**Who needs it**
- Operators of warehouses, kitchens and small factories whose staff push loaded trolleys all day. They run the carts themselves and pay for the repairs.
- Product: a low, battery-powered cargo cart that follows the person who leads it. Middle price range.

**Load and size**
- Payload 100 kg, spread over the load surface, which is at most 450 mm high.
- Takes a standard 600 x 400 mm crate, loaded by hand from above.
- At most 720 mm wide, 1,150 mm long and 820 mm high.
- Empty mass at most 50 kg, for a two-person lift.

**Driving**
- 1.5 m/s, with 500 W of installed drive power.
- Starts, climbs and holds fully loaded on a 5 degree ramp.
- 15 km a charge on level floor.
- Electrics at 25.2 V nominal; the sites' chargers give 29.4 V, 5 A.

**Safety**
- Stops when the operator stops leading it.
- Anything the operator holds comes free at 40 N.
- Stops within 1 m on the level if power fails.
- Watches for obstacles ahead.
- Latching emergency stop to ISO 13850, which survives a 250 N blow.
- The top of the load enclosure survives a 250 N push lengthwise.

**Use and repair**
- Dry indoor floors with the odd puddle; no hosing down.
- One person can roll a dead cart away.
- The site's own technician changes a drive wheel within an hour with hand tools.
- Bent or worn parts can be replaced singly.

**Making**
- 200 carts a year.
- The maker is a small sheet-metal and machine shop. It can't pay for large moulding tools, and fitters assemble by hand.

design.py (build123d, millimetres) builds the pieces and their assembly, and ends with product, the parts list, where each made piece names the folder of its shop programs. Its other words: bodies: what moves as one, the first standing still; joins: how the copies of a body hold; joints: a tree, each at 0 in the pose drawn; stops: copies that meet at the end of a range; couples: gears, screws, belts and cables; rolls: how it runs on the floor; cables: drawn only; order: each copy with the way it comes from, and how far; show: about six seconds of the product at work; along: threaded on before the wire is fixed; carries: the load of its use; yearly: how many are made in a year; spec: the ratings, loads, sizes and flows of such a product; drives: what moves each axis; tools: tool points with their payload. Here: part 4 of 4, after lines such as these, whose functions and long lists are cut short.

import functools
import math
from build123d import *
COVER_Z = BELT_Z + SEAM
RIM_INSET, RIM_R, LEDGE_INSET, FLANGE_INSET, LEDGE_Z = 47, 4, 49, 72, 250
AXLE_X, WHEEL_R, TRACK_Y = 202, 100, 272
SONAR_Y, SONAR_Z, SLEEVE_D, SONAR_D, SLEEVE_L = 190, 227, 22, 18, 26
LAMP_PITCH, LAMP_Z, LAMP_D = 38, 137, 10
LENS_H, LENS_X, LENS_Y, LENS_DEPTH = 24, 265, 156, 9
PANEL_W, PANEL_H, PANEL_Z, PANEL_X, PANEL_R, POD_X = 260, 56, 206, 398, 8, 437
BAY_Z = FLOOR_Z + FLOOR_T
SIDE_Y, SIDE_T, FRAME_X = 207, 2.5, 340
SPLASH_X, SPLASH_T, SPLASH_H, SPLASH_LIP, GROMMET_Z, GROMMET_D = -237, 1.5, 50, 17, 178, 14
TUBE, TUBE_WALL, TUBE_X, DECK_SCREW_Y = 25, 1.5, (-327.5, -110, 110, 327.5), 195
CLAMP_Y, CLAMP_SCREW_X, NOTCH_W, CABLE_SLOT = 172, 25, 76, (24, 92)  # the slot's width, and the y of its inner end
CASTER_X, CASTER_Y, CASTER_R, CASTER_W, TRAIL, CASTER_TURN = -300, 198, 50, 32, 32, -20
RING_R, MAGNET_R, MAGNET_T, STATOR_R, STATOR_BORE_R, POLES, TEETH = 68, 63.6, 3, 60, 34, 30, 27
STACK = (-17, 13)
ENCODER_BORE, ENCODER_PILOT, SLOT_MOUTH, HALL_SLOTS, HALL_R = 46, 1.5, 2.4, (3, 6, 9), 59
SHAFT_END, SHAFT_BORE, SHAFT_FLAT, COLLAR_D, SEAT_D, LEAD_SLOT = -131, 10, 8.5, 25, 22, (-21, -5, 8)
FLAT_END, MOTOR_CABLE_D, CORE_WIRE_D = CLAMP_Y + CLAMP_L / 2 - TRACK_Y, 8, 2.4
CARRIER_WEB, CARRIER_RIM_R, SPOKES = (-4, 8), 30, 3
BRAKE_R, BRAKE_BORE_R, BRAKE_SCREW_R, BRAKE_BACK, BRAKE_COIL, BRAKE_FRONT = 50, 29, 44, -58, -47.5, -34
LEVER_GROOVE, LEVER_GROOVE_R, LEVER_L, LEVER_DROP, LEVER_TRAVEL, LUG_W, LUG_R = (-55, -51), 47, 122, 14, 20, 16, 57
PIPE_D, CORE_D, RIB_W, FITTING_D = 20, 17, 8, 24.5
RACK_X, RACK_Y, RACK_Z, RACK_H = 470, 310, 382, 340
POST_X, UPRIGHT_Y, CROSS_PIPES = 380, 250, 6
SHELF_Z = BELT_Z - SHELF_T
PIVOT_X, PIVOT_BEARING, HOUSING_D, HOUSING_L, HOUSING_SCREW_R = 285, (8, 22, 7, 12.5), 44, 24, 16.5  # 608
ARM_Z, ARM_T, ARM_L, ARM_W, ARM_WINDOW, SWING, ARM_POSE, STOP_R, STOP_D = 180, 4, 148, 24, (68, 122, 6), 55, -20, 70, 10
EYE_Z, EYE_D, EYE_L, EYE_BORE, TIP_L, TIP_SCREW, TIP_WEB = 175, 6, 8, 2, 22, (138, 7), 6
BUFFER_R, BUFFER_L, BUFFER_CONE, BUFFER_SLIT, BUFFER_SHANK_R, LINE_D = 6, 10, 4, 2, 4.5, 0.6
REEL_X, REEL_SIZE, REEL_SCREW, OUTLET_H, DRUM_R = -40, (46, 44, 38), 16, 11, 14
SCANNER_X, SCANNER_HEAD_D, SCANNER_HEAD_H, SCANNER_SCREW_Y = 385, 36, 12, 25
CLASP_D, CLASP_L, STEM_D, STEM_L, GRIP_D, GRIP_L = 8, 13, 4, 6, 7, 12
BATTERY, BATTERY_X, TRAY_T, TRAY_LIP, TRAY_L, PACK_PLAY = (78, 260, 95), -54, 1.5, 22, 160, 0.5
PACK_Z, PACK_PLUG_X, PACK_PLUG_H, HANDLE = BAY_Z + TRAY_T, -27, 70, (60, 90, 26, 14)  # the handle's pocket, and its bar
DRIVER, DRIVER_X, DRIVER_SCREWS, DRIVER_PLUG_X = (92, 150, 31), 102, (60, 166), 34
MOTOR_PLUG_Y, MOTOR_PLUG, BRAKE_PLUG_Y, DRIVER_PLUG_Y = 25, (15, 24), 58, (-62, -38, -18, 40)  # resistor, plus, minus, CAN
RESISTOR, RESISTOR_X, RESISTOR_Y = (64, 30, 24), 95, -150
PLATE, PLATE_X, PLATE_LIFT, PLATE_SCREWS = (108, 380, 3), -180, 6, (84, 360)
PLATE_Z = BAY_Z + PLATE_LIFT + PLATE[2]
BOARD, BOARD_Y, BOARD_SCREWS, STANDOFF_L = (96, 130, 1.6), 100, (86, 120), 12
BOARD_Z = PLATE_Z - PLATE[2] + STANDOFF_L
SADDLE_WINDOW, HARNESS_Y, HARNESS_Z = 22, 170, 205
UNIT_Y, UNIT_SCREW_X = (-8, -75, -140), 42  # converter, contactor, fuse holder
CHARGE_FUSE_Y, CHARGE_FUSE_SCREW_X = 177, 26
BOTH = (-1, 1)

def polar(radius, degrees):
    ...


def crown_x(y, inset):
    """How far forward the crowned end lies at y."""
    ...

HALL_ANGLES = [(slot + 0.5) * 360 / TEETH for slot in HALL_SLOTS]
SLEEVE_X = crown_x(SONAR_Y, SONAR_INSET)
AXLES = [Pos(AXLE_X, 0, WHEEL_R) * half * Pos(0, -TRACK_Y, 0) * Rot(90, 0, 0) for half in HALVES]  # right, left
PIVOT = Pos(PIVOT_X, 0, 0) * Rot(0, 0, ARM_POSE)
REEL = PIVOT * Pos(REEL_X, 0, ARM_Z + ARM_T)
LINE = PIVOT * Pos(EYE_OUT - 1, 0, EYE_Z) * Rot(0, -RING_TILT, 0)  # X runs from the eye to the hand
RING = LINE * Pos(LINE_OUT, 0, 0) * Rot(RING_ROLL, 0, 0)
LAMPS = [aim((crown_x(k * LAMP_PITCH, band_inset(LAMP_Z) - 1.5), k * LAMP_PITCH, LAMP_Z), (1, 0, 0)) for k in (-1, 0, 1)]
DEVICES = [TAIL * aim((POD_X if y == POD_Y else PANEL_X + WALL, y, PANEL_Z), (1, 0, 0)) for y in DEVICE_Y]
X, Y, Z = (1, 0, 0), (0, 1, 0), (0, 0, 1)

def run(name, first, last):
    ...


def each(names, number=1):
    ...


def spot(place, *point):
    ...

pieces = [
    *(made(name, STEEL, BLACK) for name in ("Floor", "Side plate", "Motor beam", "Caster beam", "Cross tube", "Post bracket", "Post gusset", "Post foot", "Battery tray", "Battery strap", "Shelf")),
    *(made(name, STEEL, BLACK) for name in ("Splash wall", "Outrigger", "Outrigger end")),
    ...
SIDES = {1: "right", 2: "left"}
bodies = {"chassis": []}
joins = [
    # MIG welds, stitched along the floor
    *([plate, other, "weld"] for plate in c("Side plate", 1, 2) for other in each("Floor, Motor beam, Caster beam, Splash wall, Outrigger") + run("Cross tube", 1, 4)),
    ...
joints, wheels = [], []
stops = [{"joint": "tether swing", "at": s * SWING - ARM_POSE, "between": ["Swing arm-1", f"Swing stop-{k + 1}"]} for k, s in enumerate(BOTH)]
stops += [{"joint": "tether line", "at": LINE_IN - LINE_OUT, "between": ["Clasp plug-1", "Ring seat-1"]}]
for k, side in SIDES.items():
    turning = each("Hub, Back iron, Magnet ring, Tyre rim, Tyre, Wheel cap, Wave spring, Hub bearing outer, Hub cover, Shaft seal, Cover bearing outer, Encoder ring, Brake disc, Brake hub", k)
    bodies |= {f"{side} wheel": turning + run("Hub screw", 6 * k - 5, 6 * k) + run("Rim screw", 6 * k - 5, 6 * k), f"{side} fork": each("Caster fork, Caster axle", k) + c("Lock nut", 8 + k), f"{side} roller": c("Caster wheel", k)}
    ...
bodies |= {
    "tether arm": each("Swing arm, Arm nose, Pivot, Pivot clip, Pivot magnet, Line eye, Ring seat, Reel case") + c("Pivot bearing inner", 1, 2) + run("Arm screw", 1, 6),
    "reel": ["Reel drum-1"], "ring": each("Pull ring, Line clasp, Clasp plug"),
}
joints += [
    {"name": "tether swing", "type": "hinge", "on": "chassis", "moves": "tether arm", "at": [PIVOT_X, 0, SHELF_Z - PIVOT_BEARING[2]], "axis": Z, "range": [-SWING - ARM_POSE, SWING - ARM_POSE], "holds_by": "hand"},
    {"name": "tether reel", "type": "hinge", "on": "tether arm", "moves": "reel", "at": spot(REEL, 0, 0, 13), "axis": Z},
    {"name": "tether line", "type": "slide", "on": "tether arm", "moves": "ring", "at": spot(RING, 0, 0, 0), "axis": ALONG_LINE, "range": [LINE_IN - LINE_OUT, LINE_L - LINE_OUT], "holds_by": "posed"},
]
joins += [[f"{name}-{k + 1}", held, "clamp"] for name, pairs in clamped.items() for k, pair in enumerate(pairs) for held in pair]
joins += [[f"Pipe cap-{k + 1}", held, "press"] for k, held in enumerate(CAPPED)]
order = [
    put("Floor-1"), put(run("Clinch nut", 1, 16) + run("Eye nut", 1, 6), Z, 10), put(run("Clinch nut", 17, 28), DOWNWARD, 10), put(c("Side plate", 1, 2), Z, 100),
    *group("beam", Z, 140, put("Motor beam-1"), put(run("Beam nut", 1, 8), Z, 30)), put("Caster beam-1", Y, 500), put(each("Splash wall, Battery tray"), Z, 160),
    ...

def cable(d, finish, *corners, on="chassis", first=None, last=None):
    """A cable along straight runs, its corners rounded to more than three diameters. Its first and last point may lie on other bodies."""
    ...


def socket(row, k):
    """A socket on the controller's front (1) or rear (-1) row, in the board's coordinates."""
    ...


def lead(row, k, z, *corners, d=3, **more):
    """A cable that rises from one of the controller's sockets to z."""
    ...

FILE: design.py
def pair(row, k, z, *corners):
    """A lamp's two leads, side by side."""
    x, y = PLATE_X + socket(row, k)[0], BOARD_Y + socket(row, k)[1]
    return [cable(1.5, colour, (x, y + s, BOARD_Z + BOARD[2]), (x, y + s, z + s), *((*p[:2], p[2] + s) for p in corners)) for s, colour in zip(BOTH, ("red rubber", "black rubber"))]


def drop(start, z, end):
    """Up from one plug, across at z and down to another."""
    return start, (*start[:2], z), (*end[:2], z), end


PACK_PLUS, PACK_MINUS, PACK_CHARGE = ((BATTERY_X + PACK_PLUG_X, s * (BATTERY[1] / 2 + out), PACK_Z + PACK_PLUG_H) for s, out in ((-1, 7), (-1, 18), (1, 7)))
DRIVER_TOP = BAY_Z + DRIVER[2]
DRIVER_DUMP, DRIVER_PLUS, DRIVER_MINUS, DRIVER_CAN = ((DRIVER_X - DRIVER_PLUG_X, y, DRIVER_TOP + 10) for y in DRIVER_PLUG_Y)
CHARGE_IN, CHARGE_OUT = ((PLATE_X + s * 11, CHARGE_FUSE_Y, PLATE_Z + 26) for s in (1, -1))
FUSE_IN, FUSE_OUT = ((PLATE_X + s * 22, UNIT_Y[2], PLATE_Z + 30) for s in (1, -1))
CONTACT_IN, CONTACT_OUT = ((PLATE_X + s * 16, UNIT_Y[1], PLATE_Z + 52) for s in BOTH)
COIL, CONVERTER_OUT = (PLATE_X, UNIT_Y[1] + 14, PLATE_Z + 52), (PLATE_X, UNIT_Y[0] + 24, PLATE_Z + 34)
CONVERTER_PLUS, CONVERTER_MINUS = ((PLATE_X + s * 4, UNIT_Y[0] - 24, PLATE_Z + 34) for s in BOTH)
STOP, SWITCH, GAUGE, CHARGE = (spot(device, 0, 0, -30) for device in DEVICES)
SONAR_X, UNDER_TUBE, UNDER_SHELF = SLEEVE_X - SLEEVE_L - 9, LEDGE_Z - TUBE - 8, SHELF_Z - 5
REEL_TOP = spot(REEL, 0, 0, REEL_SIZE[2])


def to_sonar(e, s):
    return (e * (FRAME_X - 60), s * SONAR_Y, UNDER_TUBE), (e * (FRAME_X + 2), s * SONAR_Y, UNDER_TUBE), (e * (FRAME_X + 18), s * SONAR_Y, SONAR_Z), (e * SONAR_X, s * SONAR_Y, SONAR_Z)


def to_panel(device, y=0):
    return (TUBE_X[0] + 27, device[1] + y, device[2]), (device[0], device[1] + y, device[2])


def lane(k, z=HARNESS_Z):
    """Side by side past the pack's left end, through the saddles under the middle cross tubes."""
    return [(x, HARNESS_Y + 4 * k, z) for x in (TUBE_X[1] - 22, TUBE_X[2] + 25)]


def to_shelf(y):
    """Outside the motor cable, and down under the shelf."""
    return (AXLE_X + 22, HARNESS_Y - 30, HARNESS_Z), (AXLE_X + 24, y, UNDER_SHELF)


def motor_cables(axle, s):
    """From the driver down through beam and floor into the axle; the cores go on through its slot to the terminal block."""
    plug, z, y = (DRIVER_X + DRIVER_PLUG_X, s * MOTOR_PLUG_Y, DRIVER_TOP + MOTOR_PLUG[1]), 190, s * (CABLE_SLOT[1] + 13)
    cores = [cable(CORE_WIRE_D, colour, *(spot(axle, *p) for p in ((x, 0, LEAD_SLOT[0] - 6), (x, 0, at), (x, CARRIER_RIM_R - 6.5, at))))
             for colour, x, at in (("yellow rubber", -1.3, -15), ("yellow rubber", 1.3, -15), ("yellow rubber", -1.3, -11), ("grey rubber", 1.3, -11))]
    phases = [cable(CORE_WIRE_D, "yellow rubber", spot(axle, *polar(STATOR_BORE_R + 4, angle), STACK[0] - 1.4), spot(axle, *polar(STATOR_BORE_R + 6.5, angle), STACK[0] - 3)) for angle in (60, 90, 120)]
    halls = [cable(0.8, "grey rubber", *(spot(axle, *polar(r, angle), STACK[0] - out) for r, out in ((HALL_R, 0), (HALL_R, 4.6), (STATOR_BORE_R + 2, 4.6), (STATOR_BORE_R + 2, 1.6)))) for angle in HALL_ANGLES]
    return [cable(MOTOR_CABLE_D, "black rubber", plug, (*plug[:2], z), (AXLE_X, y, z), (AXLE_X, y, WHEEL_R), spot(axle, 0, 0, LEAD_SLOT[0] - 6)), *cores, *phases, *halls]


def brake_cable(axle, s):
    plug, lug = (DRIVER_X + DRIVER_PLUG_X, s * BRAKE_PLUG_Y, DRIVER_TOP + 10), spot(axle, 0, LUG_R, BRAKE_COIL - 3)
    return cable(4, "black rubber", plug, (*plug[:2], GROMMET_Z), (AXLE_X, s * CLAMP_Y, GROMMET_Z), (*lug[:2], GROMMET_Z), lug)


# Supply rails
#   25.2 V, 40 A: battery, 40 A fuse, contactor, motor driver (6 mm2). The driver gives each motor 15 A, 34 A at peak, and each brake 0.75 A.
#     Above 29.4 V its chopper switches in the braking resistor: 260 W, against 140 W down a 5 degree ramp and 225 W at the start of a 1 m/s2 stop.
#   25.2 V, 5 A: the fuse holder's tap, main switch, converter. The gauge reads this rail, and the controller reads it through a divider.
#   29.4 V, 5 A: charge socket, 7.5 A fuse and blocking diode, the pack's protection board; the socket is dead without a charger. Its third pole tells the controller not to drive.
#   12 V, 5 A: converter to controller; from there, through a 2 A fuse, the contactor's coil, tail lights and status lamps.
#   5 V, 0.6 A: the controller's regulator to sonars, scanner, angle sensor and draw-wire encoder. The driver feeds the Hall sensors and encoders with 5 V.
# Each motor's cable has three phases of 1.5 mm2 and a screened bundle for Hall sensors and encoder, and runs through its axle. The controller commands the driver over CAN.
# Each brake's cable has the coil's pair and the pair of the lever's switch, which bars the drive while the brake is released by hand.
# A grey cable has as many cores as its socket has pins. Plugs of one series and pin count have one pin-out: supply, stop button, contactor, gauge and scanner each have a plug of their own.
# The stop button's first contact lies in the coil's supply and its second in the driver's enable: the contactor drops, and the brakes shut by their springs.
# The reel's limit switch lies in the enable too, and opens with less than 1.3 m of line out: to let go of the ring stops the cart, whatever the controller does.
cables = [
    cable(5, "red rubber", *drop(PACK_PLUS, 208, FUSE_IN)),
    cable(5, "red rubber", *drop(FUSE_OUT, 190, CONTACT_IN)),
    cable(5, "red rubber", CONTACT_OUT, (*CONTACT_OUT[:2], 214), (TUBE_X[1] - 30, 4 - HARNESS_Y, 214), (20, 4 - HARNESS_Y, 214), (*DRIVER_PLUS[:2], 214), DRIVER_PLUS),
    cable(5, "black rubber", PACK_MINUS, (*PACK_MINUS[:2], 200), (BATTERY_X - 6, -4 - HARNESS_Y, 200), (16, -4 - HARNESS_Y, 200), (*DRIVER_MINUS[:2], 200), DRIVER_MINUS),
    cable(5, "black rubber", *drop(DRIVER_DUMP, 172, (RESISTOR_X - 22, RESISTOR_Y, BAY_Z + RESISTOR[2] + 8))),
    cable(2.5, "black rubber", *drop((PACK_MINUS[0] - 5, *PACK_MINUS[1:]), 196, CONVERTER_MINUS)),
    cable(2.5, "red rubber", (FUSE_OUT[0] - 5, *FUSE_OUT[1:]), (FUSE_OUT[0] - 5, FUSE_OUT[1], PANEL_Z - 10), *to_panel(SWITCH, -4)),
    cable(2.5, "red rubber", CONVERTER_PLUS, (*CONVERTER_PLUS[:2], PANEL_Z), *to_panel(SWITCH, 4)),
    *(cable(1.5, colour, start, (*start[:2], PANEL_Z + 4), *to_panel(GAUGE, y)) for colour, start, y in (("red rubber", CONVERTER_PLUS, -5), ("black rubber", CONVERTER_MINUS, 5))),
    cable(4, "black rubber", *drop(PACK_CHARGE, 194, CHARGE_IN)),
    cable(4, "black rubber", CHARGE_OUT, (*CHARGE_OUT[:2], 212), *to_panel(CHARGE)),
    *(wire for axle, s in zip(AXLES, BOTH) for wire in (*motor_cables(axle, s), brake_cable(axle, s))),
    lead(-1, 0, 165, (*CONVERTER_OUT[:2], 165), CONVERTER_OUT, d=4),
    lead(-1, 1, 188, (-270, 90, 188), *to_panel(STOP), d=4),
    lead(-1, 2, 182, (*COIL[:2], 182), COIL),
    lead(-1, 3, 200, *to_panel(GAUGE)),
    lead(-1, 3, 196, *to_panel(CHARGE, 5), d=2),
    *pair(-1, 4, 172, (-260, 100, 172), (-290, -170, COVER_Z + LENS_H / 2), (-crown_x(170, LENS_DEPTH + 6), -170, COVER_Z + LENS_H / 2)),
    lead(-1, 5, 194, (-250, 110, 194), (-250, -SONAR_Y, 194), *to_sonar(-1, -1)),
    *pair(-1, 6, 178, (-290, 170, COVER_Z + LENS_H / 2), (-crown_x(170, LENS_DEPTH + 6), 170, COVER_Z + LENS_H / 2)),
    lead(-1, 7, 205, *to_sonar(-1, 1)),
    lead(1, 0, 217, lane(0, 217)[0], (30, HARNESS_Y, 217), (*DRIVER_CAN[:2], 217), DRIVER_CAN, d=4),
    lead(1, 1, HARNESS_Z, *lane(-2), (160, 120, HARNESS_Z), (160, -SONAR_Y, HARNESS_Z), *to_sonar(1, -1)),
    lead(1, 2, HARNESS_Z, *lane(-1), *to_shelf(50), (PIVOT_X - 25, 50, UNDER_SHELF), (PIVOT_X, 50, SHELF_Z - HOUSING_L - 5), (PIVOT_X, 3, SHELF_Z - HOUSING_L - 5)),
    lead(1, 3, HARNESS_Z, *lane(0), *to_shelf(60), (PIVOT_X, 60, UNDER_SHELF), (SCANNER_X - 55, 10, SHELF_Z - 10), (SCANNER_X - 22, 10, SHELF_Z - 10)),
    lead(1, 4, HARNESS_Z, *lane(1), (170, 120, 210), (180, -40, 215), (210, 20, 238), (*REEL_TOP[:2], 238), REEL_TOP, last="tether arm"),
    *(wire for k, end in enumerate(spot(lamp, 0, 0, -18) for lamp in LAMPS)
      for wire in pair(1, 5, HARNESS_Z + 6, *lane(k - 1, HARNESS_Z + 6), *to_shelf(70 + 3 * k), (PIVOT_X, 70 + 3 * k, UNDER_SHELF), (SCANNER_X - 40, 70 + 3 * k, LAMP_Z - 4), (SCANNER_X + 10, end[1], LAMP_Z - 4), end)),
    lead(1, 6, HARNESS_Z, *lane(2), *to_sonar(1, 1)),
    # The tether, a braided line: from the reel through the arm's window and eye, and up to the ring. It is clear of the wear rod within 30 degrees of straight ahead
    cable(LINE_D, "black plastic", spot(REEL, DRUM_R, 0, OUTLET_H), spot(REEL, REEL_SIZE[0] / 2 + 4, 0, OUTLET_H), spot(PIVOT, ARM_L, 0, EYE_Z), spot(LINE, 0, 0, 0),
          spot(RING, -CLASP_L / 2 - GRIP_L, 0, 0), on="tether arm", first="reel", last="ring"),
]

product = {
    "name": "Following cart, 100 kg",
    "yearly": 200,
    "pieces": {name: piece for entry in pieces for name, piece in entry.items()},
    "bodies": bodies,
    "joins": joins,
    "joints": joints,
    "stops": stops,
    "couples": [{"follows": "tether reel", "drive": "tether line", "ratio": round(math.degrees(1 / DRUM_R), 2), "cable": True}],
    "rolls": {"along": X, "wheels": wheels},
    # Direct drive. At 150 kg a 5 degree ramp takes 7.9 N m a wheel, and 11.6 while gaining 0.5 m/s2; 860 degrees a second is 1.5 m/s. Each brake has to hold 6.4 N m there; its 12 N m hold 9 degrees,
    # and stop the loaded cart at 1.6 m/s2, with half of the moment that would lift the casters
    "drives": [{"joint": f"{side} drive", "by": each("Stator, Magnet ring", k), "rated": 8, "peak": 18, "speed": 860, "brake": True} for k, side in SIDES.items()],
    "tools": [{"on": "Cross pipe-3", "at": [0, 0, RACK_Z + PIPE_D / 2], "payload_kg": 100}],
    "carries": [{"on": run("Cross pipe", 1, CROSS_PIPES), "newtons": 1000}],
    "cables": cables,
    "order": order,
    "show": [
        {"light": True, "seconds": 0.5},
        {"move": {"tether swing": -ARM_POSE, "tether line": 700, "right swivel": -CASTER_TURN, "left swivel": -CASTER_TURN}, "seconds": 1},
        {"move": {"roll": 900, "tether line": 600}, "seconds": 2},
        {"move": {"roll": 1300, "tether swing": SWING - ARM_POSE - 15, "right swivel": -50, "left swivel": -50}, "seconds": 1.5},
        {"move": {"roll": 1700, "tether swing": 0, "tether line": 0, "right swivel": 0, "left swivel": 0}, "seconds": 1.5},
    ],
    "spec": {"grams": 45000, "volts": 25.2, "watts": 500, "size": [None, 2 * RACK_Y + FITTING_D, None], "loads": [
        {"on": "Top bar-1", "newtons": 250, "way": X}, {"on": "Stop button-1", "newtons": 250, "way": X}, {"on": "Wear rod-1", "newtons": 40, "way": Z}]},
}
